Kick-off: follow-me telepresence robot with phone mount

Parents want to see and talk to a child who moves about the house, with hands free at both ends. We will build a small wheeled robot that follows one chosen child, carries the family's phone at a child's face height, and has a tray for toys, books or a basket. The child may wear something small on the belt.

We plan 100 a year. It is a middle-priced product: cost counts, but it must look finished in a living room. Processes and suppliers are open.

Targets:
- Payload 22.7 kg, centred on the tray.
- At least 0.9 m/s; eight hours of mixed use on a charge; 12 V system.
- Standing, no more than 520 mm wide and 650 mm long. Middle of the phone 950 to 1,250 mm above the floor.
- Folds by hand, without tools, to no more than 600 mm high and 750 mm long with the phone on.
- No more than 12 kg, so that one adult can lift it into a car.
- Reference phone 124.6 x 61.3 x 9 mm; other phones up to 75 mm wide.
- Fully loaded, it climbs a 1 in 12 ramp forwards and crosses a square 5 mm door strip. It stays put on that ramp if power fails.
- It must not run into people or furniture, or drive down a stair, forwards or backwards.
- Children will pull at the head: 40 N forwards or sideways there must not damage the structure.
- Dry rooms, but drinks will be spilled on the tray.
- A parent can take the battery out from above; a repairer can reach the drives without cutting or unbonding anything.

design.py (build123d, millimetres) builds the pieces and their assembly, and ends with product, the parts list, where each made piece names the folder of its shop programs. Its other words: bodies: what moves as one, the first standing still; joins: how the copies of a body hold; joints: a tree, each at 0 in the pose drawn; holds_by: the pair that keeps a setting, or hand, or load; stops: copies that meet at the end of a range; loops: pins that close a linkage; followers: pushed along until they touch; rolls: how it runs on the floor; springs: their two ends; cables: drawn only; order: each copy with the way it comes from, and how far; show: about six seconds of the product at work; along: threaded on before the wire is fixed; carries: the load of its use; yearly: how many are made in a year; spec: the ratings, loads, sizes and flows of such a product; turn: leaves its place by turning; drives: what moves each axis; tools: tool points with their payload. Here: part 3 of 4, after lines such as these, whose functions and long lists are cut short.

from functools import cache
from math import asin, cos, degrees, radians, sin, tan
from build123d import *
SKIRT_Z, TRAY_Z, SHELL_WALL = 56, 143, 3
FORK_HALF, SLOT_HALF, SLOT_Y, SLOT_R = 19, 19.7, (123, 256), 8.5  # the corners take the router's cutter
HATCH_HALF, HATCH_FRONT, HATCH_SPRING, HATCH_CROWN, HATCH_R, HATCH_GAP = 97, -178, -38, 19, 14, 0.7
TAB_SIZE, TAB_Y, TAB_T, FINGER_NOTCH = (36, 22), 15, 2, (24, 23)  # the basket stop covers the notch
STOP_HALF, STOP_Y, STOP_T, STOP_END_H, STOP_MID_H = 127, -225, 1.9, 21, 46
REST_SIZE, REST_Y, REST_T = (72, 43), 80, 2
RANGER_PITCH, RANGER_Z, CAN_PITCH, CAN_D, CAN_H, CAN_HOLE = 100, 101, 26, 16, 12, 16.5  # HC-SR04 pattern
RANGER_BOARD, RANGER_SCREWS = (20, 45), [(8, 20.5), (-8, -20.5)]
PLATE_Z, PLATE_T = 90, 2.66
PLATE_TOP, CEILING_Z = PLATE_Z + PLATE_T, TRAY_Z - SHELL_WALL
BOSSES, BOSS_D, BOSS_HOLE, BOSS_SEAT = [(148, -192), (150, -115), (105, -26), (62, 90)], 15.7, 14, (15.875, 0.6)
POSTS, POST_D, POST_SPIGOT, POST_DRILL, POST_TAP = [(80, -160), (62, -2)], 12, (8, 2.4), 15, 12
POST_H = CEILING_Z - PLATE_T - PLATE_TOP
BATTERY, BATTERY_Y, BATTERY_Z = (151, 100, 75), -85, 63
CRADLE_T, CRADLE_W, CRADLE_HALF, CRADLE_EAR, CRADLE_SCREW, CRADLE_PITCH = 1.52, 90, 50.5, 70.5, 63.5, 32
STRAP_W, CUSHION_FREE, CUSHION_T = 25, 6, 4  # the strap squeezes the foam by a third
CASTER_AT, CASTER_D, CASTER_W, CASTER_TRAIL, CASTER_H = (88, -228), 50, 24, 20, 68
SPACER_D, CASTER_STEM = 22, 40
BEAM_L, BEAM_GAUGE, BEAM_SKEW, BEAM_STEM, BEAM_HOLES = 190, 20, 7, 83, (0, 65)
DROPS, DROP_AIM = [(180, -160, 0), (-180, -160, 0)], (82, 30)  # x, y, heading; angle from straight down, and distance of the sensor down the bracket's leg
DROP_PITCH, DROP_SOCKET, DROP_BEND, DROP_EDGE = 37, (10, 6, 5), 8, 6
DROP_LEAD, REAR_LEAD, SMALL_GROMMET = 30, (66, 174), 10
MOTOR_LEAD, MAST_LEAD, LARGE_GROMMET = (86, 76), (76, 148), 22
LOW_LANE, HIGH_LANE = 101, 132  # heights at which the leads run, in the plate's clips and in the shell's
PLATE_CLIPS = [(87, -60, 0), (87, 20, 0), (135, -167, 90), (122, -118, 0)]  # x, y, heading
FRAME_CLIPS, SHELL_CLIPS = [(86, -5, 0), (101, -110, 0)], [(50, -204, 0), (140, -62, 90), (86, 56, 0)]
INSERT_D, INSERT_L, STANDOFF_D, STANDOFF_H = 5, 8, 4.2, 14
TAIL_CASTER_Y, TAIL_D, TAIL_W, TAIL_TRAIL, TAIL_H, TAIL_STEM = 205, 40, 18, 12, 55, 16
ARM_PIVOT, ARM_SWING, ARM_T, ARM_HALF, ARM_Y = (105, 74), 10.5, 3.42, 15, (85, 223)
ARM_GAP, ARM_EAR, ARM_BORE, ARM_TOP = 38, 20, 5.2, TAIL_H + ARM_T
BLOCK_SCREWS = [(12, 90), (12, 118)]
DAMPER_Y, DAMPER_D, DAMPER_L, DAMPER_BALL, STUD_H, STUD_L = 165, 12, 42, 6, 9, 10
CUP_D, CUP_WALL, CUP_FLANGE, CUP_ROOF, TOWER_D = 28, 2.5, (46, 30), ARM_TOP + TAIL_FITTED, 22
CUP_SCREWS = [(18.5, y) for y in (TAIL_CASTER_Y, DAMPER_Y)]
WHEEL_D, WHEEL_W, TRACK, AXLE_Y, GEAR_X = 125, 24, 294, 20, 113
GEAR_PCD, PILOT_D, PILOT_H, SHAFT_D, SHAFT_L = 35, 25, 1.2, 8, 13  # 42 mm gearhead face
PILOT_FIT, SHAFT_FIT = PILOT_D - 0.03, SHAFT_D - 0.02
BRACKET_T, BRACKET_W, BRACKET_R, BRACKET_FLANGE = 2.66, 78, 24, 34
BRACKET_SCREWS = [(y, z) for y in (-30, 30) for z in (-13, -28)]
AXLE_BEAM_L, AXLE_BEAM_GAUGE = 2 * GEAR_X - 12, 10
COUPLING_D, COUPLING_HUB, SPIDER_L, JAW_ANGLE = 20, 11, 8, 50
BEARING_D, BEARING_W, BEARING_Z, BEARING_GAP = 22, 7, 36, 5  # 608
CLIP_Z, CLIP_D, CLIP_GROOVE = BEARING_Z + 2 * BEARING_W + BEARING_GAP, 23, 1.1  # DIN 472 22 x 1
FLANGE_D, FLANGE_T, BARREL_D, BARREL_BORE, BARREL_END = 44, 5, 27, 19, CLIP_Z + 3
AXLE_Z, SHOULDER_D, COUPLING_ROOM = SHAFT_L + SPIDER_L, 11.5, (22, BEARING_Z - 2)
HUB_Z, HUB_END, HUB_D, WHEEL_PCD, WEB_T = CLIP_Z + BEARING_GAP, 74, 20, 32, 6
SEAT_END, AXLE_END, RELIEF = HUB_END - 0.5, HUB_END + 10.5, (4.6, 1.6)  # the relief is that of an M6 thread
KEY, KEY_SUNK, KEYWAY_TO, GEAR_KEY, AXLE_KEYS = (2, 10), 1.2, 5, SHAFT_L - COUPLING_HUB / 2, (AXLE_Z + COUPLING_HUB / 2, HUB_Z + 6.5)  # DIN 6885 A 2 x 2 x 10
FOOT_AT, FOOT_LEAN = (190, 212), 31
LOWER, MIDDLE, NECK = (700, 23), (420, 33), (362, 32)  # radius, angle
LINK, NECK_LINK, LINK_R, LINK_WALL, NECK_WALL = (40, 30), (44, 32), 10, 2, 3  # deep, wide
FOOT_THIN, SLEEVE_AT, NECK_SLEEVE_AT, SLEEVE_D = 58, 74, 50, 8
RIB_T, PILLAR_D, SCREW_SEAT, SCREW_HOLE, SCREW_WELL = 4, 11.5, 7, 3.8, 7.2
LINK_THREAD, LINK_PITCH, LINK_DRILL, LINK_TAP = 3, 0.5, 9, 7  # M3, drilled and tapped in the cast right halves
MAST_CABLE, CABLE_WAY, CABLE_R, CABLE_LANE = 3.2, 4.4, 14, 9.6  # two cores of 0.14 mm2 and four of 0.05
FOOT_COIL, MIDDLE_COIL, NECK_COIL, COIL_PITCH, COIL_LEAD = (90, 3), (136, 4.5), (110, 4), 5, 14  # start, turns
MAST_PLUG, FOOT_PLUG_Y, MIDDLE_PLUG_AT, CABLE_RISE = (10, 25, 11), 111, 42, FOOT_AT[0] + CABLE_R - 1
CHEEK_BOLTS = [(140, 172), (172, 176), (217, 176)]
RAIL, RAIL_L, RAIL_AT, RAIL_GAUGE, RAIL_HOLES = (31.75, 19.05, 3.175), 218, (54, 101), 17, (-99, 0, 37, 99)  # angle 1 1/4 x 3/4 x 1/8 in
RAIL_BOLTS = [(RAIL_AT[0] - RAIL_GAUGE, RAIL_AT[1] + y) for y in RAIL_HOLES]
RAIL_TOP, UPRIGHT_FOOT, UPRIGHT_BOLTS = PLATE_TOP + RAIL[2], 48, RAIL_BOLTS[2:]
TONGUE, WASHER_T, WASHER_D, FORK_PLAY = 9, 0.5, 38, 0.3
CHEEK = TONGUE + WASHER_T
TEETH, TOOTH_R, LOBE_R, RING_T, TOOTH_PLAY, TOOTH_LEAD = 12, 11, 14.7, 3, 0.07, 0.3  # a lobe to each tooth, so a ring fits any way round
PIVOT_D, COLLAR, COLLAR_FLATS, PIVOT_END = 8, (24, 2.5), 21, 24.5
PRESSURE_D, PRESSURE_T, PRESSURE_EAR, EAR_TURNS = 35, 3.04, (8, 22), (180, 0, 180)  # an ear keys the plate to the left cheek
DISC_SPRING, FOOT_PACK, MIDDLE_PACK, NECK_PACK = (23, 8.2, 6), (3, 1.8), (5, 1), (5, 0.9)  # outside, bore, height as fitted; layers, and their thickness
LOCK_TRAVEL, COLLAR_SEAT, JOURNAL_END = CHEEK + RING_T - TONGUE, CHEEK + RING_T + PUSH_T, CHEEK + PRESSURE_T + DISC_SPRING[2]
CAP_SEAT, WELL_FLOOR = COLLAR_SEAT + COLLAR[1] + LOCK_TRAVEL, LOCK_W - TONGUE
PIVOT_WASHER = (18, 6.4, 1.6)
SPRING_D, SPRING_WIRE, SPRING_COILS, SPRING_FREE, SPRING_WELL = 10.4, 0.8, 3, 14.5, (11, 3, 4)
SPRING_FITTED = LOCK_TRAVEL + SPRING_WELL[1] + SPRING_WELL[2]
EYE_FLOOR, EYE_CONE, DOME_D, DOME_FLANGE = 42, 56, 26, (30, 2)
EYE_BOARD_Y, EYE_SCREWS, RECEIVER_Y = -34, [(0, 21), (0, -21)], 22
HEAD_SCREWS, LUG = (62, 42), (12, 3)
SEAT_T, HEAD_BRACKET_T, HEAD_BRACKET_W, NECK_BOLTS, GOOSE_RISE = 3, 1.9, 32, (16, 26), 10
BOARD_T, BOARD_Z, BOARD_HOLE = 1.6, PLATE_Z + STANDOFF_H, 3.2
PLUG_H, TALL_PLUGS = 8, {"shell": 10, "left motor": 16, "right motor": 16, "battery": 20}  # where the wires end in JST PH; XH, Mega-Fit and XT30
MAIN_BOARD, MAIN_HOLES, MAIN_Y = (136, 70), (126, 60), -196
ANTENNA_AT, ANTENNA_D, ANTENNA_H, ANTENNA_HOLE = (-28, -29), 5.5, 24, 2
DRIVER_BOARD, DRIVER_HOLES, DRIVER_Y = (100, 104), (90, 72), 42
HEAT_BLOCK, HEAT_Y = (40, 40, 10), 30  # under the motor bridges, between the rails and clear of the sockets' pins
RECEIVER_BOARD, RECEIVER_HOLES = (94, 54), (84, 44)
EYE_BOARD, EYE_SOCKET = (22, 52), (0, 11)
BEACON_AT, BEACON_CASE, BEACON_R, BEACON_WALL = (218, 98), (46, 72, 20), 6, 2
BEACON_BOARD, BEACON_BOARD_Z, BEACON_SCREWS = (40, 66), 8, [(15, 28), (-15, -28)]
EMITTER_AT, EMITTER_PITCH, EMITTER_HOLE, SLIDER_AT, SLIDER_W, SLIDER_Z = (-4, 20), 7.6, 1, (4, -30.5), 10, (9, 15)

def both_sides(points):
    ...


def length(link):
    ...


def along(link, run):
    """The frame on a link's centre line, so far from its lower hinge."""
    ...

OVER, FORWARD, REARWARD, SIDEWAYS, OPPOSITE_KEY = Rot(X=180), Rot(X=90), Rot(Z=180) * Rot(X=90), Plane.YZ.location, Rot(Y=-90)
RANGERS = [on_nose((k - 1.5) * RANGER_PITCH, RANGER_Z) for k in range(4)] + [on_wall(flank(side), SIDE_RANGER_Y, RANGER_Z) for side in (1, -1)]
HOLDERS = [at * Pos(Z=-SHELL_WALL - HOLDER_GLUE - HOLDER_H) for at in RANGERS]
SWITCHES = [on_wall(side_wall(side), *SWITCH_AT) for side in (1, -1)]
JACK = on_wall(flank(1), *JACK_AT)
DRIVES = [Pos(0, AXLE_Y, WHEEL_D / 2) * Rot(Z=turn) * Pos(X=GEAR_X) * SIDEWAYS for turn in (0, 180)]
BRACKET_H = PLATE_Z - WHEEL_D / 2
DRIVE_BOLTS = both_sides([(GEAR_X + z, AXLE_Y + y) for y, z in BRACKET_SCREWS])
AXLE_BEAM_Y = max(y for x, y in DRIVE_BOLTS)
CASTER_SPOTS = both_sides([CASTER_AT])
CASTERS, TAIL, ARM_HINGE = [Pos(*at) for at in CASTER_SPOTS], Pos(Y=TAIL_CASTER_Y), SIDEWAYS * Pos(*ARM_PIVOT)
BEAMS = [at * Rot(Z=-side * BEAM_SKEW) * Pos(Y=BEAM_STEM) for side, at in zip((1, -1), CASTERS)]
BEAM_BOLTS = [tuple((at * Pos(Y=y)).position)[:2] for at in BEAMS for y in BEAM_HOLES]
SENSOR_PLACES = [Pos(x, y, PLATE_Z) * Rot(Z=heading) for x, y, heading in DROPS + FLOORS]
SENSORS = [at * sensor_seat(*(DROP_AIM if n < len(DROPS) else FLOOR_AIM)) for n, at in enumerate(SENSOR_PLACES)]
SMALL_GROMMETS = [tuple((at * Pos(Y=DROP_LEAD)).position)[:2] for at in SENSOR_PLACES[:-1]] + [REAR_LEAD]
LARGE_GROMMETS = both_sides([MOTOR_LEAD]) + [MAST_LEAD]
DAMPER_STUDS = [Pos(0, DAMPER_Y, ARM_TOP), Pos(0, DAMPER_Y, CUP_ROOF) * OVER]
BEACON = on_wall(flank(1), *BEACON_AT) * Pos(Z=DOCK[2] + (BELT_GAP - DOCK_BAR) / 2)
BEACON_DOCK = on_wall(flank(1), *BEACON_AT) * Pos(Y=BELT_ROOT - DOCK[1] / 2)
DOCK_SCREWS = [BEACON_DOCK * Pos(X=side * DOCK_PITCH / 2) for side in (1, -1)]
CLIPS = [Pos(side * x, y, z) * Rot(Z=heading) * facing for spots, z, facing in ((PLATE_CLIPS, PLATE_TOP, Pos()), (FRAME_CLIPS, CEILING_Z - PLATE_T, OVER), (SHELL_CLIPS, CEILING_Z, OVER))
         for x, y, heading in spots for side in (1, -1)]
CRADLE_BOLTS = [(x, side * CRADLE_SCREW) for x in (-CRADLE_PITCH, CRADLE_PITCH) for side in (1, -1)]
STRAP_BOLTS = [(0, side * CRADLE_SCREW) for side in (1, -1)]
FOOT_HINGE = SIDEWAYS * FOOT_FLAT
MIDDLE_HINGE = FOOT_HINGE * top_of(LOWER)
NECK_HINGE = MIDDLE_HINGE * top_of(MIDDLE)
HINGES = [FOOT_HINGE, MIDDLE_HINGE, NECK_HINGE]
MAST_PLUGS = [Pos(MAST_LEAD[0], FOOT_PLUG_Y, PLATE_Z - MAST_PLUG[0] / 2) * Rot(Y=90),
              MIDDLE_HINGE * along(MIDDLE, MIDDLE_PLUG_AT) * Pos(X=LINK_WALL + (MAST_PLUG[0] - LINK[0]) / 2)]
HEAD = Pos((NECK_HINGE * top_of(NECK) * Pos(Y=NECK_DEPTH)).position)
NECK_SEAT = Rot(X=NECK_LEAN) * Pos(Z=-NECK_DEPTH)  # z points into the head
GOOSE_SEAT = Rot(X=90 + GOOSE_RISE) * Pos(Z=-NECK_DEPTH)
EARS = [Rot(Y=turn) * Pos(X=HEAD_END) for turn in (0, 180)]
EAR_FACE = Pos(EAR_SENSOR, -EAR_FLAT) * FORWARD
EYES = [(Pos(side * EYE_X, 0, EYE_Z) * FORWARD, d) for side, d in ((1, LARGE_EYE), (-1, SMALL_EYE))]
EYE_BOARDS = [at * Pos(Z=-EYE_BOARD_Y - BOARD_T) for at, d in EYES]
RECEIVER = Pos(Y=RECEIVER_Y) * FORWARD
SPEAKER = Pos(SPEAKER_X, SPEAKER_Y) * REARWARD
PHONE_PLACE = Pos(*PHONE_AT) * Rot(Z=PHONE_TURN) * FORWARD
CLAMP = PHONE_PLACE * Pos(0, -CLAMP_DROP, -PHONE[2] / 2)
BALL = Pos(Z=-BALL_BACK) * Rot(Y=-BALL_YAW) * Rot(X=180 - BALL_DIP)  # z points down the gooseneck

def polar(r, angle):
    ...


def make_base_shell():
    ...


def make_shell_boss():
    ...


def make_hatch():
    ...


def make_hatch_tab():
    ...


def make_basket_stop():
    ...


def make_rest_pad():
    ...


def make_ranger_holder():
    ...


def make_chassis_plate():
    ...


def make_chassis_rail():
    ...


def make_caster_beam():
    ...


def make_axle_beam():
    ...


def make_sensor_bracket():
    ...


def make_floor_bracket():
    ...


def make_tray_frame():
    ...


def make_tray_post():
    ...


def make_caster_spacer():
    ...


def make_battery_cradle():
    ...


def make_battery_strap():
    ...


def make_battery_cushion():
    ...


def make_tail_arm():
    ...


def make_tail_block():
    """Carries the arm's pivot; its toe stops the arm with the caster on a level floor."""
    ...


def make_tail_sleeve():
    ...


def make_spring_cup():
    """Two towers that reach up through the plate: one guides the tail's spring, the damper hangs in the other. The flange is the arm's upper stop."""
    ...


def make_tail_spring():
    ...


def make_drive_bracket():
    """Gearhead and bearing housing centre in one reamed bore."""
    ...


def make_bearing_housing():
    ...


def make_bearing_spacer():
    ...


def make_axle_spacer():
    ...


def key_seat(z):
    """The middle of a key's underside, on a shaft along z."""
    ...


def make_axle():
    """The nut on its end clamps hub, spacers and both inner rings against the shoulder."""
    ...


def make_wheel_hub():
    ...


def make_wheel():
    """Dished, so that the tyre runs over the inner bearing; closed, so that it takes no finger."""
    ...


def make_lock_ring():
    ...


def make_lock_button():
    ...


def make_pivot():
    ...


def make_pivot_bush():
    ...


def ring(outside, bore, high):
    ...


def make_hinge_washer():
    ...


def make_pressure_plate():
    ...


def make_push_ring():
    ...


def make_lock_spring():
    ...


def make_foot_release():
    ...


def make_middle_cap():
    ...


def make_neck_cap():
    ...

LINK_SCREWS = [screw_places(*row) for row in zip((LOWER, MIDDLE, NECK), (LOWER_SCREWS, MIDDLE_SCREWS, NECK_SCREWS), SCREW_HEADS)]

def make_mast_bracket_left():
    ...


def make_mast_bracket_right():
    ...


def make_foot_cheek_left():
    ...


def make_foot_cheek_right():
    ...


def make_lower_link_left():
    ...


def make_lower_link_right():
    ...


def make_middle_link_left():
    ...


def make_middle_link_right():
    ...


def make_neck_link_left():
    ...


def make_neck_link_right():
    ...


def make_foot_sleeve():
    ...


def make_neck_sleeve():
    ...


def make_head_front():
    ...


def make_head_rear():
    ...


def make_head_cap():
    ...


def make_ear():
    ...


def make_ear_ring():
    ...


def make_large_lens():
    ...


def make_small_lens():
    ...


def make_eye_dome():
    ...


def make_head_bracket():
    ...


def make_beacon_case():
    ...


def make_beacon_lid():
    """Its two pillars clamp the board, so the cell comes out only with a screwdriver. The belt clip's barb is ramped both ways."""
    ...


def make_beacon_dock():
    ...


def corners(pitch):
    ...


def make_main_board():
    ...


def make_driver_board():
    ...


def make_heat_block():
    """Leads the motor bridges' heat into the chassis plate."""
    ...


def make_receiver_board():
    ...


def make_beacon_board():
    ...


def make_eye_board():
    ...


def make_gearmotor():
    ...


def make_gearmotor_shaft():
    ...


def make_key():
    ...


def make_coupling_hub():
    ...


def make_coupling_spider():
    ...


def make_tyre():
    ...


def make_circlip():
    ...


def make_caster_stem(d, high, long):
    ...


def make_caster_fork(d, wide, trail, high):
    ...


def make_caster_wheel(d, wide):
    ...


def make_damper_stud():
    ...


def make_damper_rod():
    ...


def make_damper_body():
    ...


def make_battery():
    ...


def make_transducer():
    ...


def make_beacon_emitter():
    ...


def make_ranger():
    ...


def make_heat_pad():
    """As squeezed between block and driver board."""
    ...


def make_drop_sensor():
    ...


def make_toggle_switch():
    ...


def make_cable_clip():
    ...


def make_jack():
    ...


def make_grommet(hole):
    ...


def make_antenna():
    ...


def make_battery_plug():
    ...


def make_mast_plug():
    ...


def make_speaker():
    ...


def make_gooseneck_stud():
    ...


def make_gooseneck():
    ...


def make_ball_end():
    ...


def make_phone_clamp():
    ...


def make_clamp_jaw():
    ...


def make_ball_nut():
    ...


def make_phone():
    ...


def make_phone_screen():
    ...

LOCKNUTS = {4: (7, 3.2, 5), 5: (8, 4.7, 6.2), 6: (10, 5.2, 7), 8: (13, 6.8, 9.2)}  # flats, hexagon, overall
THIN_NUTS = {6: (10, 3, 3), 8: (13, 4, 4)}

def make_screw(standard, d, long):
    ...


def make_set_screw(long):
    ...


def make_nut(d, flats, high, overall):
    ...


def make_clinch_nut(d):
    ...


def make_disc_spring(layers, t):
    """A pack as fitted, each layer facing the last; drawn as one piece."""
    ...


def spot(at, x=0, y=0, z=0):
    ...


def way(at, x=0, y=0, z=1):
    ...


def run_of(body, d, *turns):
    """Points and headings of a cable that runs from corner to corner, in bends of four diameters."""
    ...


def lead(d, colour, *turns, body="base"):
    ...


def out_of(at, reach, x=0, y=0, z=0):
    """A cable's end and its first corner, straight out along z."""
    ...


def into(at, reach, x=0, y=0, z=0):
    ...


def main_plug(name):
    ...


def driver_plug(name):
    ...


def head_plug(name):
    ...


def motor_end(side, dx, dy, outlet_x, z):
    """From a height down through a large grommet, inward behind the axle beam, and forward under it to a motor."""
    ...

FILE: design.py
def shell_leads():
    """Clipped under the tray before the shell goes on; their plugs hang in the hatch opening."""
    loom, high, low, leads = driver_plug("shell"), HIGH_LANE + 1, HIGH_LANE - 2, []
    (inner, *_), (outer, *_) = FRAME_CLIPS
    (front_x, front_y, _), (_, switch_y, _), _ = SHELL_CLIPS
    for k, colour in ((1, "red"), (-1, "orange")):
        for side, switch, pin in zip((1, -1), SWITCHES, (0, -5)):
            x, y = side * (inner - 3 - k), switch_y - k
            leads.append(lead(1.6, colour, *out_of(loom, high - k - loom.position.Z, pin + side * 1.25 * k), (x, 18 - k, high), (x, y, high), (side * 168, y, high),
                              *into(switch, -12, -side * 4 * k, z=-SHELL_WALL - 17)))
    for k, colour in ((-1, "red"), (1, "black")):
        leads.append(lead(1.6, colour, *out_of(loom, low - loom.position.Z, 5 + 1.25 * k), (inner - 3 + k, 34 - k, high), (inner - 3 + k, 100, high), *into(JACK, -14, -2 * k, z=-13)))
    for side, name, holder in zip((1, -1), ("left", "right"), HOLDERS[4:]):
        leads.append(lead(2, "blue", *out_of(main_plug(name + " ranger"), 16), (side * outer, -184, low), (side * outer, -95, low), (side * (inner + 3), -50, low),
                          (side * (inner + 3), 72, low), *into(holder, -12, z=-BOARD_T - 4)))
    for k, holder in enumerate(HOLDERS[:4]):
        (turn, end), x = into(holder, -9, z=-BOARD_T - 4), (front_x if k > 1 else -front_x) + (2 if k % 2 else -2)
        leads.append(lead(2, "blue", *out_of(main_plug(f"ranger {k + 1}"), 18), (x, front_y + 12, HIGH_LANE), (x, front_y - 15, HIGH_LANE), (turn.X, turn.Y, HIGH_LANE), turn, end))
    return leads


def chassis_leads():
    """Clipped to the plate before the shell goes on."""
    (lane, *_), _, (_, front_y, _), (side_x, side_y, _) = PLATE_CLIPS
    low, (down_x, down_y), socket = LOW_LANE, MOTOR_LEAD, spot(MAST_PLUGS[0], y=-MAST_PLUG[1] / 2)
    leads = [lead(4, "grey", *out_of(main_plug("driver"), 15), (-100, -196, 124), (-99, -150, 110), (-lane - 1.5, -90, low), (-lane - 1.5, -45, low), (-76, 20, 120),
                  *into(driver_plug("main"), 15)),
             lead(MAST_CABLE, "black", *out_of(main_plug("mast"), 18), (lane, -140, 126), (lane, -80, low), (lane, 45, low), (down_x, down_y + 1, 111), (down_x - 2, down_y + 1, socket.Z), socket),
             lead(2, "yellow", *out_of(main_plug("rear floor"), 11), (99, -196, 118), (99, -150, 108), (lane + 4.2, -85, low), (lane + 4.2, 40, low), (100, 80, low), (92, 150, low),
                  *sensor_end(6, (34, 224), (6, 224)))]
    for n, (side, name) in enumerate(((1, "left"), (-1, "right"))):
        x = side * (lane - 3.7)
        leads += [
            lead(3, "grey", *out_of(main_plug(name + " encoder"), 12), (side * 94, -180, 122), (side * 93, -148, 112), (x, -120, low), (x, 40, low), *motor_end(side, 3, 0, 5, low)),
            lead(2, "yellow", *out_of(main_plug(name + " drop"), 14), (side * 102, -208, 119), (side * 110, front_y + 2, low), (side * 165, front_y + 2, low), *sensor_end(n)),
            lead(2, "yellow", *out_of(main_plug(name + " front floor"), 11), (side * 105, -211, 116), (side * 113, front_y - 2, low), (side * 160, front_y - 2, low), *sensor_end(2 + n)),
            lead(2, "yellow", *out_of(main_plug(name + " side floor"), 11), (side * 104, -176, 114), (side * side_x, side_y - 22, low), (side * side_x, side_y + 16, low), *sensor_end(4 + n)),
        ]
    return leads


def sensor_end(n, *turns):
    """Down through a small grommet, and on under the plate to a sensor's socket."""
    socket = spot(SENSORS[n], z=DROP_SOCKET[2])
    return [(*SMALL_GROMMETS[n], LOW_LANE), *[(x, y, socket.Z + 2) for x, y in (SMALL_GROMMETS[n], *turns)], socket]


def mast_cables():
    """Two ready-made leads: from under the plate to the middle link's fork, and from there to the head."""
    z, wrap = MAST_CABLE / 2, CABLE_R - (CABLE_WAY - MAST_CABLE) / 2

    def lane(body, hinge, link, *stations):
        places = [hinge * along(link, run) * Pos(x, 0, z) for run, x in stations]
        return [[body, at.position, way(at, 0, 1, 0)] for at in places]

    def coil(body, hinge, link, start, turns):
        quarters, points = round(4 * turns), []
        for k in range(1, quarters):
            at = hinge * along(link, start + COIL_LEAD + (k - 1) * COIL_PITCH / 4) * Rot(Y=-90 * k)
            points.append([body, spot(at, CABLE_LANE), way(at, 0, COIL_PITCH, radians(360) * CABLE_LANE)])
        end = start + 2 * COIL_LEAD + (quarters - 2) * COIL_PITCH / 4
        return lane(body, hinge, link, (start, CABLE_LANE)) + points + lane(body, hinge, link, (end, CABLE_LANE * cos(radians(360 * turns))))

    def round_hub(body, hinge, side, *angles):
        return [[body, spot(hinge * Rot(Z=a), side * wrap, 0, z), way(hinge * Rot(Z=a), 0, 1, 0)] for a in angles]

    def middle_plug(end):
        return [["middle", spot(MAST_PLUGS[1], y=end * MAST_PLUG[1] / 2), way(MAST_PLUGS[1], 0, 1, 0)]]

    plug, over = spot(MAST_PLUGS[0], y=MAST_PLUG[1] / 2), CUP_ROOF + CUP_WALL + 3
    lower = run_of("base", MAST_CABLE, plug, (*MAST_LEAD, plug.Z), (*MAST_LEAD, 126), (38, 195, 132), (32, 240, 140), (z, 240, over), (z, CABLE_RISE, over), (z, CABLE_RISE, FOOT_AT[1] - 26))
    lower += round_hub("lower", FOOT_HINGE, 1, 15) + lane("lower", FOOT_HINGE, LOWER, (40, CABLE_LANE))
    lower += coil("lower", FOOT_HINGE, LOWER, *FOOT_COIL) + coil("lower", FOOT_HINGE, LOWER, *MIDDLE_COIL)
    lower += lane("lower", FOOT_HINGE, LOWER, (245, -CABLE_LANE)) + round_hub("lower", MIDDLE_HINGE, -1, 0, -30)
    lower += lane("middle", MIDDLE_HINGE, MIDDLE, (19, -9)) + middle_plug(-1)
    upper = middle_plug(1) + lane("middle", MIDDLE_HINGE, MIDDLE, (90, -CABLE_LANE), (136, CABLE_LANE), (length(MIDDLE) - 26, CABLE_LANE))
    upper += round_hub("neck", NECK_HINGE, 1, -25, 0) + lane("neck", NECK_HINGE, NECK, (40, CABLE_LANE), (80, CABLE_LANE)) + coil("neck", NECK_HINGE, NECK, *NECK_COIL)
    upper += lane("neck", NECK_HINGE, NECK, (164, CABLE_LANE), (188, 1))
    upper += run_of("neck", MAST_CABLE, spot(HEAD * NECK_SEAT), spot(HEAD * NECK_SEAT, z=14), spot(HEAD, 0, 24, -40), spot(HEAD, 0, 8, -56), spot(HEAD, 0, -20, -56), *into(head_plug("mast"), 34))
    return [{"d": MAST_CABLE, "finish": "black rubber", "through": through} for through in (lower, upper)]


def head_leads():
    pair, triple = [("red", -1), ("black", 1)], [("red", -2), ("green", 0), ("black", 2)]
    leads = [lead(1.3, colour, *out_of(head_plug("speaker"), 12 + x, x), *into(HEAD * SPEAKER, -28 - x, 3 * x, z=-9), body="neck") for colour, x in pair]
    for name, ear, eye in zip(("left", "right"), EARS, EYE_BOARDS):
        can = HEAD * ear * EAR_FACE * Pos(Z=1 - CAN_H)
        leads += [lead(1.3, colour, *out_of(head_plug(name + " ear"), 10, 0, z), spot(HEAD * ear, -10, 4, z), *into(can, -8, 0, 3 * z), body="neck") for colour, z in pair]
        leads += [lead(1.3, colour, *out_of(head_plug(name + " eye"), 10, x), *into(HEAD * eye * Pos(*EYE_SOCKET), -12, x, z=-PLUG_H), body="neck") for colour, x in triple]
    return leads


# ---------------------------------------------------------------- order of assembly

UP, DOWN, LEFT, RIGHT, FRONT, REAR = [0, 0, 1], [0, 0, -1], [1, 0, 0], [-1, 0, 0], [0, -1, 0], [0, 1, 0]


def some(piece, first, last=None):
    return [f"{piece}-{n}" for n in range(first, (last or first) + 1)]


def set_of(piece, n, size):
    return some(piece, size * (n - 1) + 1, size * n)


def put(copies, side=None, travel=40):
    step = {"put": [copies] if isinstance(copies, str) else copies}
    return step | {"from": side, "travel": travel} if side is not None else step


def group(name, *steps):
    return {"group": name, "steps": list(steps)}


def drive_steps(n, outward, inward):
    first, second, keyed = 2 * n - 1, 2 * n, way(DRIVES[n - 1], 1, 0, 0)
    return [
        group(f"motor {n}", put([f"Gearmotor-{n}", f"Gearmotor shaft-{n}"]), put(f"Coupling hub-{first}", outward), put(f"Coupling screw-{first}", -keyed),
              put(f"Coupling spider-{n}", outward)),
        group(f"wheel {n}", put(f"Wheel-{n}"), put(f"Tyre-{n}", outward)),
        # the bearings are pressed onto the axle by their inner rings, and then slide into the housing
        group(f"axle {n}", put(f"Axle-{n}"), put([f"Bearing outer ring-{first}", f"Bearing inner ring-{first}"], outward, 60),
              put([f"Axle spacer-{first}", f"Bearing spacer-{n}"], outward, 50), put([f"Bearing outer ring-{second}", f"Bearing inner ring-{second}"], outward),
              put(f"Axle spacer-{second}", outward), put(set_of("Key", n, 2), keyed)),
        group(f"bearing {n}", put(f"Bearing housing-{n}"), put(f"@axle {n}", outward, 50), put(f"Circlip-{n}", outward),
              put(f"Coupling hub-{second}", inward, 50), put(f"Coupling screw-{second}", -keyed)),
        group(f"drive {n}", put(f"Drive bracket-{n}"), put(f"@motor {n}", inward, 80), put(f"@bearing {n}", outward),
              put(set_of("Gearhead screw", n, 4), outward, 100), put(f"Wheel hub-{n}", outward), put(f"Axle washer-{n}", outward), put(f"Axle nut-{n}", outward),
              put(f"@wheel {n}", outward, 90), put(set_of("Wheel washer", n, 4), outward), put(set_of("Wheel screw", n, 4), outward)),
    ]


def caster_steps(n):
    return [put(f"Caster spacer-{n}", DOWN), put([f"Caster stem-{n}", f"Caster fork-{n}", f"Caster wheel-{n}"], DOWN, 50), put(f"Caster washer-{n}", UP), put(f"Caster nut-{n}", UP)]


SENSOR_KITS = [*zip(some("Sensor bracket", 1, 2), some("Drop sensor", 1, 2)), *zip(some("Floor bracket", 1, 5), some("Floor sensor", 1, 5))]


def sensor_steps():
    steps = []
    for n, ((bracket, sensor), at) in enumerate(zip(SENSOR_KITS, SENSORS), 1):
        steps += [group(f"sensor {n}", put(bracket), put(set_of("Sensor nut", n + len(SENSORS), 2), way(at)), put(sensor, -way(at)),
                        put(set_of("Sensor screw", n, 2), -way(at))), put(f"@sensor {n}", DOWN)]
    return [*steps, put(some("Sensor screw", 15, 28), DOWN)]


def tail_steps():
    return [
        put(["Tail block-1", "Spring cup-1"], DOWN, 70), put(some("Block screw", 1, 4) + some("Cup screw", 1, 4), UP), put("Tail sleeve-1", LEFT),
        group("tail", put("Tail arm-1"), put(["Tail caster stem-1", "Tail caster fork-1", "Tail caster wheel-1"], DOWN), put("Caster washer-3", UP), put("Caster nut-3", UP),
              put(["Damper stud-1", "Damper rod-1", "Damper body-1", "Damper stud-2"], UP), put("Damper nut-1", DOWN)),
        put("Tail spring-1", DOWN, 90), put("@tail", DOWN, 100), put("Tail bolt-1", RIGHT, 60), put("Tail nut-1", LEFT), put("Damper nut-2", UP),
    ]


def pivot_group(n, cap):
    return group(f"pivot {n}", put(f"Pivot-{n}"), put(f"{cap}-1", RIGHT), put(f"Push ring-{n}", LEFT, 50))


def nut_steps(n, disc):
    return [put(copy, LEFT) for copy in (disc, f"Pivot washer-{n}", f"Pivot nut-{n}")]


def washer_steps(*hinges):
    return [put([f"Hinge washer-{2 * n - k}" for n in hinges], side) for k, side in ((1, LEFT), (0, RIGHT))]


def chassis_steps():
    return [
        put("Chassis plate-1"), put(some("Standoff", 1, 8), DOWN), put(some("Rail nut", 1, 4), DOWN),
        put(some("Rail nut", 5, 8) + some("Bracket nut", 1, 8) + some("Sensor nut", 1, 14), UP),
        put(some("Small grommet", 1, 7) + some("Large grommet", 1, 3), UP), put("Mast plug-1", DOWN), put(some("Chassis rail", 1, 2), UP), put(some("Rail bolt", 1, 4), UP),
        put(some("Tray post", 1, 4), UP), put(some("Post screw", 1, 4), DOWN), put(some("Cable clip", 1, 8), UP), *tail_steps(),
        *drive_steps(1, LEFT, RIGHT), *drive_steps(2, RIGHT, LEFT), put("@drive 1", DOWN, 80), put("@drive 2", DOWN, 80), put(some("Bracket screw", 1, 4), DOWN),
        {"put": ["Axle beam-1"], "path": [[0, 20, 0], [0, 0, -60]]}, put(some("Beam screw", 1, 4), DOWN),
        put(some("Caster beam", 1, 2), DOWN), put(some("Rail bolt", 5, 8), DOWN), *caster_steps(1), *caster_steps(2),
        *sensor_steps(),
        group("cradle", put("Battery cradle-1"), put(some("Cradle nut", 1, 6), DOWN), put("Battery cushion-1", UP)),
        put("@cradle", DOWN), put(some("Cradle screw", 1, 4), UP),
        group("main board", put("Main board-1"), put("Antenna-1", UP)), group("driver board", put("Driver board-1"), put("Battery plug-1", UP)),
        put("Heat block-1", UP), put("Heat pad-1", UP), put("@main board", UP), put("@driver board", UP), put(some("Board screw", 1, 8), UP),
    ]


def sleeve_steps(n, sleeve):
    return [put(sleeve, RIGHT), *[put(f"Sleeve {piece}-{2 * n - k}", side) for k, side in ((1, LEFT), (0, RIGHT)) for piece in ("washer", "screw")]]


def foot_steps():
    """The link is closed round its lead, coils and plugs and all. The hinge is then stacked on the bench, on its right cheek, with the pivot standing."""
    return [
        group("lower link", put("Lower link left-1"), put(some("Pivot bush", 1, 2), LEFT), put("Lower link right-1", RIGHT), put(some("Mast screw", 1, 2), LEFT),
              put(["Lock ring-1", "Lock ring-3"], RIGHT), *washer_steps(1, 2), *sleeve_steps(1, "Foot sleeve-1")),
        *[group(f"{side} bracket", put(f"Mast bracket {side}-1"), put([f"Mast nut-{n}", f"Mast nut-{n + 2}"], UP)) for n, side in ((1, "left"), (2, "right"))],
        pivot_group(1, "Foot release"),
        group("foot", put("Foot cheek right-1"), put("Lock ring-2", LEFT), put("@pivot 1", RIGHT, 50), put("Lock button-1", LEFT), put("Lock spring-1", LEFT),
              put("@lower link", LEFT, 50), put("Pressure plate-1", LEFT), put("Foot cheek left-1", LEFT), *nut_steps(1, "Foot disc spring-1"),
              put("@left bracket", LEFT), put("@right bracket", RIGHT, 50), put(some("Cheek bolt", 1, 3), RIGHT, 60), put(some("Cheek nut", 1, 3), LEFT)),
        put("@foot", UP), put(some("Mast bolt", 1, 4), DOWN),
    ]


def shell_steps():
    """Each boss stands in a routed seat, two of them locate the frame, and each ranger's cans locate its holder."""
    steps = [put("Base shell-1"), put(some("Shell boss", 1, 8), DOWN, 100), put(some("Insert", 1, 8), DOWN), put("Tray frame-1", DOWN, 100),
             put(some("Cable clip", 9, 18), DOWN, 100), put("Rest pad-1", UP)]
    steps += [put(f"@ranger {n}", -way(at), 15) for n, at in enumerate(RANGERS, 1)]
    for n, at in enumerate(SWITCHES, 1):
        steps += [put(f"Toggle switch-{n}", -way(at), 20), put(f"Switch nut-{n}", way(at))]
    steps += [put("Charging socket-1", way(JACK)), put("Socket nut-1", -way(JACK), 20), put("Beacon dock-1", way(BEACON)), put(some("Dock screw", 1, 2), -way(BEACON), 20)]
    return [*[group(f"ranger {n}", put(f"Ranger holder-{n}"), put(f"Ranger-{n}", -way(at), 20), put(set_of("Ranger screw", n, 2), -way(at), 15)) for n, at in enumerate(RANGERS, 1)],
            group("shell", *steps), {"put": ["@shell"], "path": [[0, 0, 50], [0, 50, 70], [0, 45, 110], [0, 0, 230]]}, put(some("Shell screw", 1, 8), DOWN)]


def mast_steps():
    """Neck and middle link are closed round their lead on the bench too; a dab of grease keeps the lower pressure plate in its seat.
    The lower lead is drawn out on its coil and plugged in through the fork, which then slides over its tongue and the pressed button, and is pinned."""
    return [
        group("neck link", put("Neck link left-1"), put("Pivot bush-3", LEFT), put("Neck link right-1", RIGHT), put(some("Link screw", 1, 2), RIGHT),
              put("Lock ring-5", RIGHT), *washer_steps(3), *sleeve_steps(2, "Neck sleeve-1"), put(some("Insert", 9, 12), way(NECK_SEAT))),
        pivot_group(2, "Middle cap"), pivot_group(3, "Neck cap"),
        group("middle left", put("Middle link left-1"), put(some("Pressure plate", 2, 3), RIGHT)),
        group("upper mast", put("Middle link right-1"), put(["Lock ring-4", "Lock ring-6", "Mast plug-2"], LEFT), put("@pivot 3", RIGHT, 50), put("Lock button-3", LEFT), put("Lock spring-3", LEFT),
              put("@neck link", LEFT, 50), put("@middle left", LEFT), *nut_steps(3, "Neck disc spring-1"), put(some("Mast screw", 3, 4), LEFT)),
        put("Lock spring-2", RIGHT), put("Lock button-2", RIGHT),
        put("@upper mast", way(MIDDLE_HINGE, 0, 1, 0), 50) | {"aside": {"Lock button-2": [LOCK_TRAVEL, 0, 0]}},
        put("@pivot 2", RIGHT, 50), *nut_steps(2, "Disc spring-1"),
    ]


def head_steps():
    ears = [group(f"ear {n}", put(f"Ear-{n}"), put(f"Ear ring-{n}", FRONT), put(f"Ear transducer-{n}", FRONT)) for n in (1, 2)]
    return [
        put("Head rear-1", way(NECK_SEAT)), put("Head bracket-1", way(NECK_SEAT), 80), put(some("Neck screw", 1, 4), way(NECK_SEAT)),
        put(["Gooseneck stud-1", "Gooseneck-1", "Ball end-1", "Ball nut-1", "Phone clamp-1", "Clamp jaw-1"], -way(GOOSE_SEAT)), put("Gooseneck nut-1", way(GOOSE_SEAT)),
        put("Speaker-1", FRONT, 50), put("Receiver board-1", FRONT), put(some("Head board screw", 1, 4), FRONT),
        *ears, put("@ear 1", FRONT), put("@ear 2", FRONT),
        group("face", put("Head front-1"), put(["Large lens-1", "Small lens-1"], FRONT), put(some("Eye dome", 1, 2), REAR, 60), put(some("Eye board", 1, 2), REAR),
              put(some("Head board screw", 5, 8), REAR)),
        put("@face", FRONT), put("Head cap-1", UP, 50), put(some("Head screw", 1, 4), REAR, 70),
        put(["Phone-1", "Phone screen-1"], way(PHONE_PLACE)),
    ]


def battery_steps():
    return [
        put("Battery-1", UP, 100), put("Battery strap-1", UP, 60), put(some("Cradle screw", 5, 6), UP, 70),
        group("hatch", put("Hatch-1"), put("Hatch tab-1", DOWN)),
        {"put": ["@hatch"], "turn": {"at": [0, HATCH_CROWN + HATCH_GAP, CEILING_Z], "axis": LEFT, "angle": -10}, "path": [[0, -11, 1.9], [0, 0, 60]]},
        put("Basket stop-1", UP), put(some("Hatch screw", 1, 2), UP),
    ]


def beacon_steps():
    out = way(BEACON)
    return [
        group("beacon board", put("Beacon board-1"), put("Beacon emitter-1", out)),
        group("beacon", put("Beacon case-1"), put("@beacon board", -out), put("Beacon lid-1", -out), put(some("Beacon screw", 1, 2), -out)),
        put("@beacon", way(BEACON, 0, 1, 0), 70),
    ]


# ---------------------------------------------------------------- the product

def made(material, finish, *names, **more):
    return {name: {"folder": name.lower().replace(" ", "_"), "material": material, "finish": finish, **more} for name in names}


def bought(what, *names, **more):
    return {name: {"bought": what, **more} for name in names}


def unit(what, name, material, finish, grams, **more):
    return bought(what, name, material=material, finish=finish, grams=grams, **more)


def thread(d, pitch, z0, z1, at=Pos(), male=False):
    return {"male": male, "d": d, "pitch": pitch, "from": spot(at, z=z0), "to": spot(at, z=z1)}


def hinge(name, on, moves, at, axis=LEFT, **more):
    return {"name": name, "type": "hinge", "on": on, "moves": moves, "at": at, "axis": axis, **more}


def four_on(pcd):
    return [Pos(polar(pcd / 2, 45 + 90 * k)) for k in range(4)]


if __name__ == "__main__":
    cap_screw, button_screw, pan_screw = make_screw("ISO4762", 4, 10), make_screw("ISO7380", 4, 8), make_screw("ISO7045", 3, 6)
    link_screw, board_screw = make_screw("TAPPING", 3.5, 16), make_screw("TAPPING", 2.9, 9.5)
    insert, lock_ring = ring(INSERT_D, 4, -INSERT_L), make_lock_ring()
    boss, post, holder, ranger, clip = make_shell_boss(), make_tray_post(), make_ranger_holder(), make_ranger(), make_cable_clip()
    bearings = [at * Pos(Z=z) for at in DRIVES for z in (BEARING_Z, CLIP_Z - BEARING_W)]
    wheel_bolts = [at * hole * Pos(Z=HUB_Z + FLANGE_T + WEB_T) for at in DRIVES for hole in four_on(WHEEL_PCD)]
    standoffs = [(x, middle + y) for middle, pitch in ((MAIN_Y, MAIN_HOLES), (DRIVER_Y, DRIVER_HOLES)) for x, y in corners(pitch)]
    drop_bolts, sensor_bolts = ([at * Pos(X=side * DROP_PITCH / 2) for at in places for side in (1, -1)] for places in (SENSOR_PLACES, SENSORS))
    link_screws = [[at * place * Pos(Z=SCREW_SEAT) for place in places] for at, places in zip(HINGES, LINK_SCREWS)]
    sleeves = [FOOT_HINGE * along(LOWER, SLEEVE_AT), NECK_HINGE * along(NECK, NECK_SLEEVE_AT)]
    sleeve_ends = [at * end * Pos(Z=section[1] / 2) for at, section in zip(sleeves, (LINK, NECK_LINK)) for end in (Pos(), OVER)]
    coupling_hubs = [at * end for at in DRIVES for end in (Pos(Z=SHAFT_L), Pos(Z=AXLE_Z) * OVER)]
    caster_tops = [Pos(x, y, PLATE_TOP) for x, y in CASTER_SPOTS] + [TAIL * Pos(Z=ARM_TOP)]
    disc_seats = [at * Pos(Z=CHEEK + PRESSURE_T) for at in HINGES]
    cap_seat, upright = Pos(Z=-CAP_SEAT) * OVER, FORK_HALF + BRACKET_T
    assembly = Compound(children=[
        Pos(Z=PLATE_Z) * make_chassis_plate(),  # Chassis plate-1
        Pos() * make_base_shell(),  # Base shell-1
        *[Pos(x, y, PLATE_TOP) * boss for x, y in both_sides(BOSSES)],  # Shell boss
        *[Pos(x, y, PLATE_TOP) * OVER * insert for x, y in both_sides(BOSSES)],  # Insert
        *[Pos(x, y, PLATE_Z) * OVER * cap_screw for x, y in both_sides(BOSSES)],  # Shell screw
        *[Pos(x, y, PLATE_TOP) * post for x, y in both_sides(POSTS)],  # Tray post
        *[Pos(x, y, PLATE_Z) * OVER * cap_screw for x, y in both_sides(POSTS)],  # Post screw
        Pos(Z=CEILING_Z - PLATE_T) * make_tray_frame(),  # Tray frame-1
        Pos(Z=CEILING_Z) * make_hatch(),  # Hatch-1
        Pos(0, TAB_Y, CEILING_Z - TAB_T) * make_hatch_tab(),  # Hatch tab-1
        Pos(Z=TRAY_Z) * make_basket_stop(),  # Basket stop-1
        *[Pos(x, y, TRAY_Z + STOP_T) * make_screw("ISO7380", 4, 12) for x, y in both_sides(POSTS[:1])],  # Hatch screw
        Pos(0, REST_Y, TRAY_Z) * make_rest_pad(),  # Rest pad-1
        *[at * holder for at in HOLDERS],  # Ranger holder
        *[at * ranger for at in HOLDERS],  # Ranger
        *[at * Pos(x, y, -BOARD_T) * OVER * make_screw("TAPPING", 2.2, 6.5) for at in HOLDERS for x, y in RANGER_SCREWS],  # Ranger screw
        *[at * Pos(Z=-SHELL_WALL) * make_toggle_switch() for at in SWITCHES],  # Toggle switch
        *[at * make_nut(6, *THIN_NUTS[6]) for at in SWITCHES],  # Switch nut
        JACK * make_jack(),  # Charging socket-1
        JACK * Pos(Z=-SHELL_WALL) * OVER * make_nut(8, *THIN_NUTS[8]),  # Socket nut-1
        Pos(0, BATTERY_Y, PLATE_Z) * make_battery_cradle(),  # Battery cradle-1
        Pos(0, BATTERY_Y, BATTERY_Z - CUSHION_T) * make_battery_cushion(),  # Battery cushion-1
        Pos(0, BATTERY_Y, BATTERY_Z) * make_battery(),  # Battery-1
        Pos(0, BATTERY_Y, PLATE_TOP) * make_battery_strap(),  # Battery strap-1
        *[Pos(x, BATTERY_Y + y, PLATE_Z - CRADLE_T) * OVER * make_clinch_nut(4) for x, y in CRADLE_BOLTS + STRAP_BOLTS],  # Cradle nut
        *[Pos(x, BATTERY_Y + y, PLATE_TOP) * button_screw for x, y in CRADLE_BOLTS],  # Cradle screw
        *[Pos(x, BATTERY_Y + y, PLATE_TOP + CRADLE_T) * button_screw for x, y in STRAP_BOLTS],  # Cradle screw
        *[Pos(x, y, PLATE_Z) * ring(STANDOFF_D, 3, STANDOFF_H) for x, y in standoffs],  # Standoff
        Pos(0, MAIN_Y, BOARD_Z) * make_main_board(),  # Main board-1
        Pos(0, MAIN_Y, BOARD_Z + BOARD_T) * Pos(*ANTENNA_AT) * make_antenna(),  # Antenna-1
        Pos(0, DRIVER_Y, BOARD_Z) * make_driver_board(),  # Driver board-1
        Pos(0, HEAT_Y, PLATE_TOP) * make_heat_block(),  # Heat block-1
        Pos(0, HEAT_Y, PLATE_TOP + HEAT_BLOCK[2]) * make_heat_pad(),  # Heat pad-1
        driver_plug("battery") * Pos(Z=-TALL_PLUGS["battery"]) * make_battery_plug(),  # Battery plug-1
        *[Pos(x, y, BOARD_Z + BOARD_T) * pan_screw for x, y in standoffs],  # Board screw
        *[at * make_sensor_bracket() for at in SENSOR_PLACES[:len(DROPS)]],  # Sensor bracket
        *[at * make_floor_bracket() for at in SENSOR_PLACES[len(DROPS):]],  # Floor bracket
        *[at * make_drop_sensor() for at in SENSORS[:len(DROPS)]],  # Drop sensor
        *[at * make_drop_sensor() for at in SENSORS[len(DROPS):]],  # Floor sensor
        *[at * Pos(Z=PLATE_T) * make_clinch_nut(3) for at in drop_bolts],  # Sensor nut
        *[at * Pos(Z=CRADLE_T) * make_clinch_nut(3) for at in sensor_bolts],  # Sensor nut
        *[at * Pos(Z=-1.5) * OVER * pan_screw for at in sensor_bolts],  # Sensor screw
        *[at * Pos(Z=-CRADLE_T) * OVER * pan_screw for at in drop_bolts],  # Sensor screw
        *[Pos(x, y, PLATE_Z) * make_grommet(SMALL_GROMMET) for x, y in SMALL_GROMMETS],  # Small grommet
        *[Pos(x, y, PLATE_Z) * make_grommet(LARGE_GROMMET) for x, y in LARGE_GROMMETS],  # Large grommet
        *[at * make_mast_plug() for at in MAST_PLUGS],  # Mast plug
        *[at * clip for at in CLIPS],  # Cable clip
        *[at * make_drive_bracket() for at in DRIVES],  # Drive bracket
        *[at * Pos(x, BRACKET_H + PLATE_T, z) * REARWARD * make_clinch_nut(5) for at in DRIVES for x, z in BRACKET_SCREWS],  # Bracket nut
        *[Pos(x, y, PLATE_Z - BRACKET_T) * OVER * make_screw("ISO7380", 5, 10) for x, y in DRIVE_BOLTS if y < AXLE_Y],  # Bracket screw

        Pos(0, AXLE_BEAM_Y + AXLE_BEAM_GAUGE, PLATE_Z - BRACKET_T) * OVER * make_axle_beam(),  # Axle beam-1
        *[Pos(x, y, PLATE_Z - BRACKET_T - RAIL[2]) * OVER * make_screw("ISO7380", 5, 12) for x, y in DRIVE_BOLTS if y > AXLE_Y],  # Beam screw
        *[at * make_gearmotor() for at in DRIVES],  # Gearmotor
        *[at * make_gearmotor_shaft() for at in DRIVES],  # Gearmotor shaft
        *[at * make_bearing_housing() for at in DRIVES],  # Bearing housing
        *[at * hole * Pos(Z=BRACKET_T + FLANGE_T) * make_screw("ISO4762", 4, 16) for at in DRIVES for hole in four_on(GEAR_PCD)],  # Gearhead screw
        *[at * ring(BEARING_D, 13, BEARING_W) for at in bearings],  # Bearing outer ring
        *[at * ring(12.5, SHAFT_D, BEARING_W) for at in bearings],  # Bearing inner ring
        *[at * Pos(Z=BEARING_Z + BEARING_W) * make_bearing_spacer() for at in DRIVES],  # Bearing spacer
        *[at * Pos(Z=CLIP_Z) * make_circlip() for at in DRIVES],  # Circlip
        *[at * make_axle() for at in DRIVES],  # Axle
        *[at * Pos(Z=BEARING_W) * make_axle_spacer() for at in bearings],  # Axle spacer
        *[at * key_seat(z) * make_key() for at in DRIVES for z in AXLE_KEYS],  # Key
        *[at * make_coupling_hub() for at in coupling_hubs],  # Coupling hub
        *[at * Pos(-SHAFT_FIT / 2 - 6, 0, -COUPLING_HUB / 2) * OPPOSITE_KEY * make_set_screw(6) for at in coupling_hubs],  # Coupling screw
        *[at * Pos(Z=SHAFT_L) * make_coupling_spider() for at in DRIVES],  # Coupling spider
        *[at * make_wheel_hub() for at in DRIVES],  # Wheel hub
        *[at * Pos(Z=HUB_END) * ring(12, 6.4, 1.6) for at in DRIVES],  # Axle washer
        *[at * Pos(Z=HUB_END + 1.6) * make_nut(6, *LOCKNUTS[6]) for at in DRIVES],  # Axle nut
        *[at * make_wheel() for at in DRIVES],  # Wheel
        *[at * Pos(Z=TRACK / 2 - GEAR_X) * make_tyre() for at in DRIVES],  # Tyre
        *[at * ring(9, 4.3, 0.8) for at in wheel_bolts],  # Wheel washer
        *[at * Pos(Z=0.8) * make_screw("ISO7380", 4, 12) for at in wheel_bolts],  # Wheel screw
        *[at * Pos(Z=CASTER_H) * make_caster_spacer() for at in CASTERS],  # Caster spacer
        *[at * make_caster_stem(CASTER_D, CASTER_H, CASTER_STEM) for at in CASTERS],  # Caster stem
        *[at * make_caster_fork(CASTER_D, CASTER_W, CASTER_TRAIL, CASTER_H) for at in CASTERS],  # Caster fork
        *[at * Pos(0, -CASTER_TRAIL, CASTER_D / 2) * SIDEWAYS * make_caster_wheel(CASTER_D, CASTER_W) for at in CASTERS],  # Caster wheel
        *[at * ring(16, 8.4, 1.6) for at in caster_tops],  # Caster washer
        *[at * Pos(Z=1.6) * make_nut(8, *LOCKNUTS[8]) for at in caster_tops],  # Caster nut
        TAIL * make_caster_stem(TAIL_D, TAIL_H, TAIL_STEM),  # Tail caster stem-1
        TAIL * make_caster_fork(TAIL_D, TAIL_W, TAIL_TRAIL, TAIL_H),  # Tail caster fork-1
        TAIL * Pos(0, -TAIL_TRAIL, TAIL_D / 2) * SIDEWAYS * make_caster_wheel(TAIL_D, TAIL_W),  # Tail caster wheel-1
        Pos() * make_tail_arm(),  # Tail arm-1
        Pos() * make_tail_block(),  # Tail block-1
        *[Pos(x, y, PLATE_TOP) * link_screw for x, y in both_sides(BLOCK_SCREWS)],  # Block screw
        ARM_HINGE * Pos(Z=-ARM_GAP / 2) * make_tail_sleeve(),  # Tail sleeve-1
        ARM_HINGE * Pos(Z=-ARM_GAP / 2 - ARM_T) * OVER * make_screw("ISO4762", 5, 55),  # Tail bolt-1
        ARM_HINGE * Pos(Z=ARM_GAP / 2 + ARM_T) * make_nut(5, *LOCKNUTS[5]),  # Tail nut-1
        Pos() * make_spring_cup(),  # Spring cup-1
        *[Pos(x, y, PLATE_TOP) * board_screw for x, y in both_sides(CUP_SCREWS)],  # Cup screw
        TAIL * Pos(Z=ARM_TOP) * make_tail_spring(),  # Tail spring-1
        *[at * make_damper_stud() for at in DAMPER_STUDS],  # Damper stud
        DAMPER_STUDS[0] * Pos(Z=STUD_H) * make_damper_rod(),  # Damper rod-1
        DAMPER_STUDS[1] * Pos(Z=STUD_H) * make_damper_body(),  # Damper body-1
        *[at * Pos(Z=-t) * OVER * make_nut(4, *LOCKNUTS[4]) for at, t in zip(DAMPER_STUDS, (ARM_T, CUP_WALL))],  # Damper nut
        *[Pos(side * RAIL_AT[0], RAIL_AT[1], PLATE_TOP) * Rot(Z=side * 90) * make_chassis_rail() for side in (1, -1)],  # Chassis rail
        *[Pos(x, y, RAIL_TOP) * make_screw("ISO4762", 6, 12) for x, y in both_sides(RAIL_BOLTS[:2])],  # Rail bolt
        *[Pos(x, y, PLATE_Z) * OVER * make_clinch_nut(6) for x, y in both_sides(RAIL_BOLTS[:2])],  # Rail nut
        *[at * Pos(side * BEAM_GAUGE, 0, PLATE_Z) * Rot(Z=-side * 90) * OVER * make_caster_beam() for side, at in zip((1, -1), BEAMS)],  # Caster beam
        *[Pos(x, y, PLATE_Z - RAIL[2]) * OVER * make_screw("ISO4762", 6, 12) for x, y in BEAM_BOLTS],  # Rail bolt
        *[Pos(x, y, PLATE_TOP) * make_clinch_nut(6) for x, y in BEAM_BOLTS],  # Rail nut
        Pos() * make_mast_bracket_left(),  # Mast bracket left-1
        Pos() * make_mast_bracket_right(),  # Mast bracket right-1
        *[Pos(x, y, RAIL_TOP + BRACKET_T) * make_clinch_nut(6) for x, y in both_sides(UPRIGHT_BOLTS)],  # Mast nut
        *[Pos(x, y, PLATE_Z) * OVER * make_screw("ISO4762", 6, 16) for x, y in both_sides(UPRIGHT_BOLTS)],  # Mast bolt
        SIDEWAYS * make_foot_cheek_left(),  # Foot cheek left-1
        SIDEWAYS * make_foot_cheek_right(),  # Foot cheek right-1
        *[SIDEWAYS * Pos(y, z, -upright) * OVER * make_screw("ISO4762", 5, 55) for y, z in CHEEK_BOLTS],  # Cheek bolt
        *[SIDEWAYS * Pos(y, z, upright) * make_nut(5, *LOCKNUTS[5]) for y, z in CHEEK_BOLTS],  # Cheek nut
        FOOT_HINGE * make_lower_link_left(),  # Lower link left-1
        FOOT_HINGE * make_lower_link_right(),  # Lower link right-1
        sleeves[0] * Pos(Z=0.2 - LINK[1] / 2) * make_foot_sleeve(),  # Foot sleeve-1
        sleeves[1] * Pos(Z=0.2 - NECK_LINK[1] / 2) * make_neck_sleeve(),  # Neck sleeve-1
        *[at * ring(10, 5.3, 1) for at in sleeve_ends],  # Sleeve washer
        *[at * Pos(Z=1) * make_screw("ISO7380", 5, 10) for at in sleeve_ends],  # Sleeve screw
        MIDDLE_HINGE * make_middle_link_left(),  # Middle link left-1
        MIDDLE_HINGE * make_middle_link_right(),  # Middle link right-1
        NECK_HINGE * make_neck_link_left(),  # Neck link left-1
        NECK_HINGE * make_neck_link_right(),  # Neck link right-1
        *[at * make_screw("ISO7045", LINK_THREAD, 12) for at in link_screws[0] + link_screws[1]],  # Mast screw
        *[at * link_screw for at in link_screws[2]],  # Link screw
        *[at * seat * lock_ring for at in HINGES for seat in (Pos(Z=RING_T - TONGUE) * OVER, Pos(Z=-CHEEK - RING_T))],  # Lock ring
        *[at * Pos(Z=-CHEEK - RING_T) * make_lock_button() for at in HINGES],  # Lock button
        *[at * Pos(Z=SPRING_WELL[2] - SPRING_FITTED) * make_lock_spring() for at in HINGES],  # Lock spring
        *[at * Pos(Z=z) * make_hinge_washer() for at in HINGES for z in (TONGUE, -CHEEK)],  # Hinge washer
        *[at * Pos(Z=-COLLAR_SEAT) * make_push_ring() for at in HINGES],  # Push ring
        *[at * make_pivot_bush() for at in HINGES],  # Pivot bush
        *[at * make_pivot() for at in HINGES],  # Pivot
        *[at * Pos(Z=CHEEK) * Rot(Z=turn) * make_pressure_plate() for at, turn in zip(HINGES, EAR_TURNS)],  # Pressure plate
        disc_seats[0] * make_disc_spring(*FOOT_PACK),  # Foot disc spring-1
        disc_seats[1] * make_disc_spring(*MIDDLE_PACK),  # Disc spring-1
        disc_seats[2] * make_disc_spring(*NECK_PACK),  # Neck disc spring-1
        *[at * Pos(Z=JOURNAL_END) * ring(*PIVOT_WASHER) for at in HINGES],  # Pivot washer
        *[at * Pos(Z=JOURNAL_END + PIVOT_WASHER[2]) * make_nut(6, *THIN_NUTS[6]) for at in HINGES],  # Pivot nut
        FOOT_HINGE * cap_seat * make_foot_release(),  # Foot release-1
        MIDDLE_HINGE * cap_seat * make_middle_cap(),  # Middle cap-1
        NECK_HINGE * cap_seat * make_neck_cap(),  # Neck cap-1
        HEAD * make_head_rear(),  # Head rear-1
        HEAD * make_head_front(),  # Head front-1
        HEAD * make_head_cap(),  # Head cap-1
        *[HEAD * REARWARD * Pos(x, side * z, 2 * LUG[1]) * link_screw for x, z in both_sides([HEAD_SCREWS]) for side in (1, -1)],  # Head screw
        HEAD * NECK_SEAT * Pos(Z=SEAT_T) * make_head_bracket(),  # Head bracket-1
        *[HEAD * NECK_SEAT * Pos(x, y) * insert for x, y in corners(NECK_BOLTS)],  # Insert
        *[HEAD * NECK_SEAT * Pos(x, y, SEAT_T + HEAD_BRACKET_T) * make_screw("ISO4762", 4, 12) for x, y in corners(NECK_BOLTS)],  # Neck screw
        *[HEAD * at * make_ear() for at in EARS],  # Ear
        *[HEAD * at * EAR_FACE * make_ear_ring() for at in EARS],  # Ear ring
        *[HEAD * at * EAR_FACE * Pos(Z=1 - CAN_H) * make_transducer() for at in EARS],  # Ear transducer
        HEAD * make_large_lens(),  # Large lens-1
        HEAD * make_small_lens(),  # Small lens-1
        *[HEAD * at * Pos(Z=EYE_FLOOR) * make_eye_dome() for at, d in EYES],  # Eye dome
        *[HEAD * at * make_eye_board() for at in EYE_BOARDS],  # Eye board
        HEAD * RECEIVER * make_receiver_board(),  # Receiver board-1
        *[HEAD * RECEIVER * Pos(x, y, BOARD_T) * board_screw for x, y in corners(RECEIVER_HOLES)],  # Head board screw
        *[HEAD * at * Pos(x, y) * OVER * board_screw for at in EYE_BOARDS for x, y in EYE_SCREWS],  # Head board screw
        HEAD * SPEAKER * make_speaker(),  # Speaker-1
        HEAD * GOOSE_SEAT * make_gooseneck_stud(),  # Gooseneck stud-1
        HEAD * GOOSE_SEAT * Pos(Z=SEAT_T + HEAD_BRACKET_T) * make_nut(8, *LOCKNUTS[8]),  # Gooseneck nut-1
        Pos() * make_gooseneck(),  # Gooseneck-1
        CLAMP * BALL * make_ball_end(),  # Ball end-1
        CLAMP * BALL * make_ball_nut(),  # Ball nut-1
        CLAMP * make_phone_clamp(),  # Phone clamp-1
        CLAMP * make_clamp_jaw(),  # Clamp jaw-1
        PHONE_PLACE * make_phone(),  # Phone-1
        PHONE_PLACE * make_phone_screen(),  # Phone screen-1
        BEACON_DOCK * make_beacon_dock(),  # Beacon dock-1
        *[at * Pos(Z=-SHELL_WALL) * OVER * board_screw for at in DOCK_SCREWS],  # Dock screw
        BEACON * make_beacon_case(),  # Beacon case-1
        BEACON * make_beacon_lid(),  # Beacon lid-1
        BEACON * Pos(Z=BEACON_BOARD_Z) * make_beacon_board(),  # Beacon board-1
        BEACON * Pos(*EMITTER_AT, BEACON_BOARD_Z + BOARD_T) * make_beacon_emitter(),  # Beacon emitter-1
        *[BEACON * Pos(x, y, 2 * BEACON_WALL) * OVER * make_screw("TAPPING", 2.9, 13) for x, y in BEACON_SCREWS],  # Beacon screw
    ])

SILVER, SHEET_AL, HARD_AL, CAST_AL = "#9a9da3 paint", "aluminium 5052-H32", "aluminium 6061-T6", "aluminium A356"
GEARMOTOR = ("DC motor 12 V 30 W with thermal cut-out, 42 mm planetary gearhead 30:1 (2 N m, 6 for a moment), keyed shaft, "
             "spring-applied brake 12 V 2 W 0.08 N m and magnetic encoder")
DAMPER = "miniature oil damper 12 mm, stroke 15, with M4 ball studs: 0.8 N s/mm in, 3 N s/mm out"
CASTER, TAIL_CASTER = "swivel castor 50 mm with M8 stem, 35 kg", "swivel castor 40 mm with M8 stem, 25 kg"
PHONE_HOLDER = "gooseneck phone holder with M8 stud, 17 mm friction ball joint and spring clamp 55 to 85 mm"
SMARTPHONE = "smartphone 124.6 x 61.3 x 9"
LINKS = [("foot", "base", "lower"), ("middle", "middle", "lower"), ("neck", "middle", "neck")]  # hinge, fork, tongue

product = {
    "name": "Follow-me telepresence robot with phone mount",
    "yearly": 100,
    "pieces": {
        **made("ABS", SILVER, "Base shell", "Hatch"),
        **made("ABS", "black plastic", "Shell boss", "Hatch tab", "Ear ring"),
        **made(SHEET_AL, "aluminium", "Tray frame", "Battery cradle", "Battery strap", "Sensor bracket", "Floor bracket", "Head bracket"),
        **made(SHEET_AL, "black paint", "Basket stop"),
        **made("aluminium 6063-T6", "aluminium", "Chassis rail", "Caster beam", "Axle beam"),
        **made("steel DC01", "zinc steel", "Drive bracket"),
        **made("mild steel S235", "zinc steel", "Tail arm"),
        **made(SHEET_AL, "#6f7278 paint", "Mast bracket left", "Mast bracket right"),
        **made("rubber EPDM", "black rubber", "Rest pad"),
        **made("foam", "black rubber", "Battery cushion"),
        **made("phenolic laminate", "#3a2a20 plastic", "Hinge washer"),
        **made(HARD_AL, "aluminium", "Chassis plate", "Caster spacer", "Bearing housing", "Bearing spacer", "Lock ring", "Lock button", "Heat block"),
        **made("stainless steel 303", "stainless steel", "Axle spacer", "Tail sleeve"),
        **made(HARD_AL, "aluminium", "Tray post", threads=[thread(4, 0.7, 0, POST_TAP), thread(4, 0.7, 0, -POST_TAP, Pos(Z=POST_H + POST_SPIGOT[1]))]),
        **made(HARD_AL, "aluminium", "Foot sleeve", threads=[thread(5, 0.8, 0, LINK[1] - 0.4)]),
        **made(HARD_AL, "aluminium", "Neck sleeve", threads=[thread(5, 0.8, 0, NECK_LINK[1] - 0.4)]),
        **made(HARD_AL, "aluminium", "Wheel hub", threads=[thread(4, 0.7, HUB_Z, HUB_Z + FLANGE_T, at) for at in four_on(WHEEL_PCD)]),
        **made("stainless steel 303", "stainless steel", "Axle", threads=[thread(6, 1, AXLE_END, SEAT_END + RELIEF[1], male=True)]),
        **made("stainless steel 303", "stainless steel", "Pivot", threads=[thread(6, 1, PIVOT_END, JOURNAL_END + RELIEF[1], male=True)]),
        **made("phosphor bronze", "bronze", "Pivot bush"),
        **made("stainless steel 304", "stainless steel", "Lock spring", "Tail spring"),  # hard-drawn spring wire of that grade
        **made("stainless steel 304", "stainless steel", "Pressure plate"),
        # the six castings are A356-T6: a heat treater solution treats, quenches, straightens and ages them before they are drilled and painted
        **made(CAST_AL, SILVER, "Lower link left"),
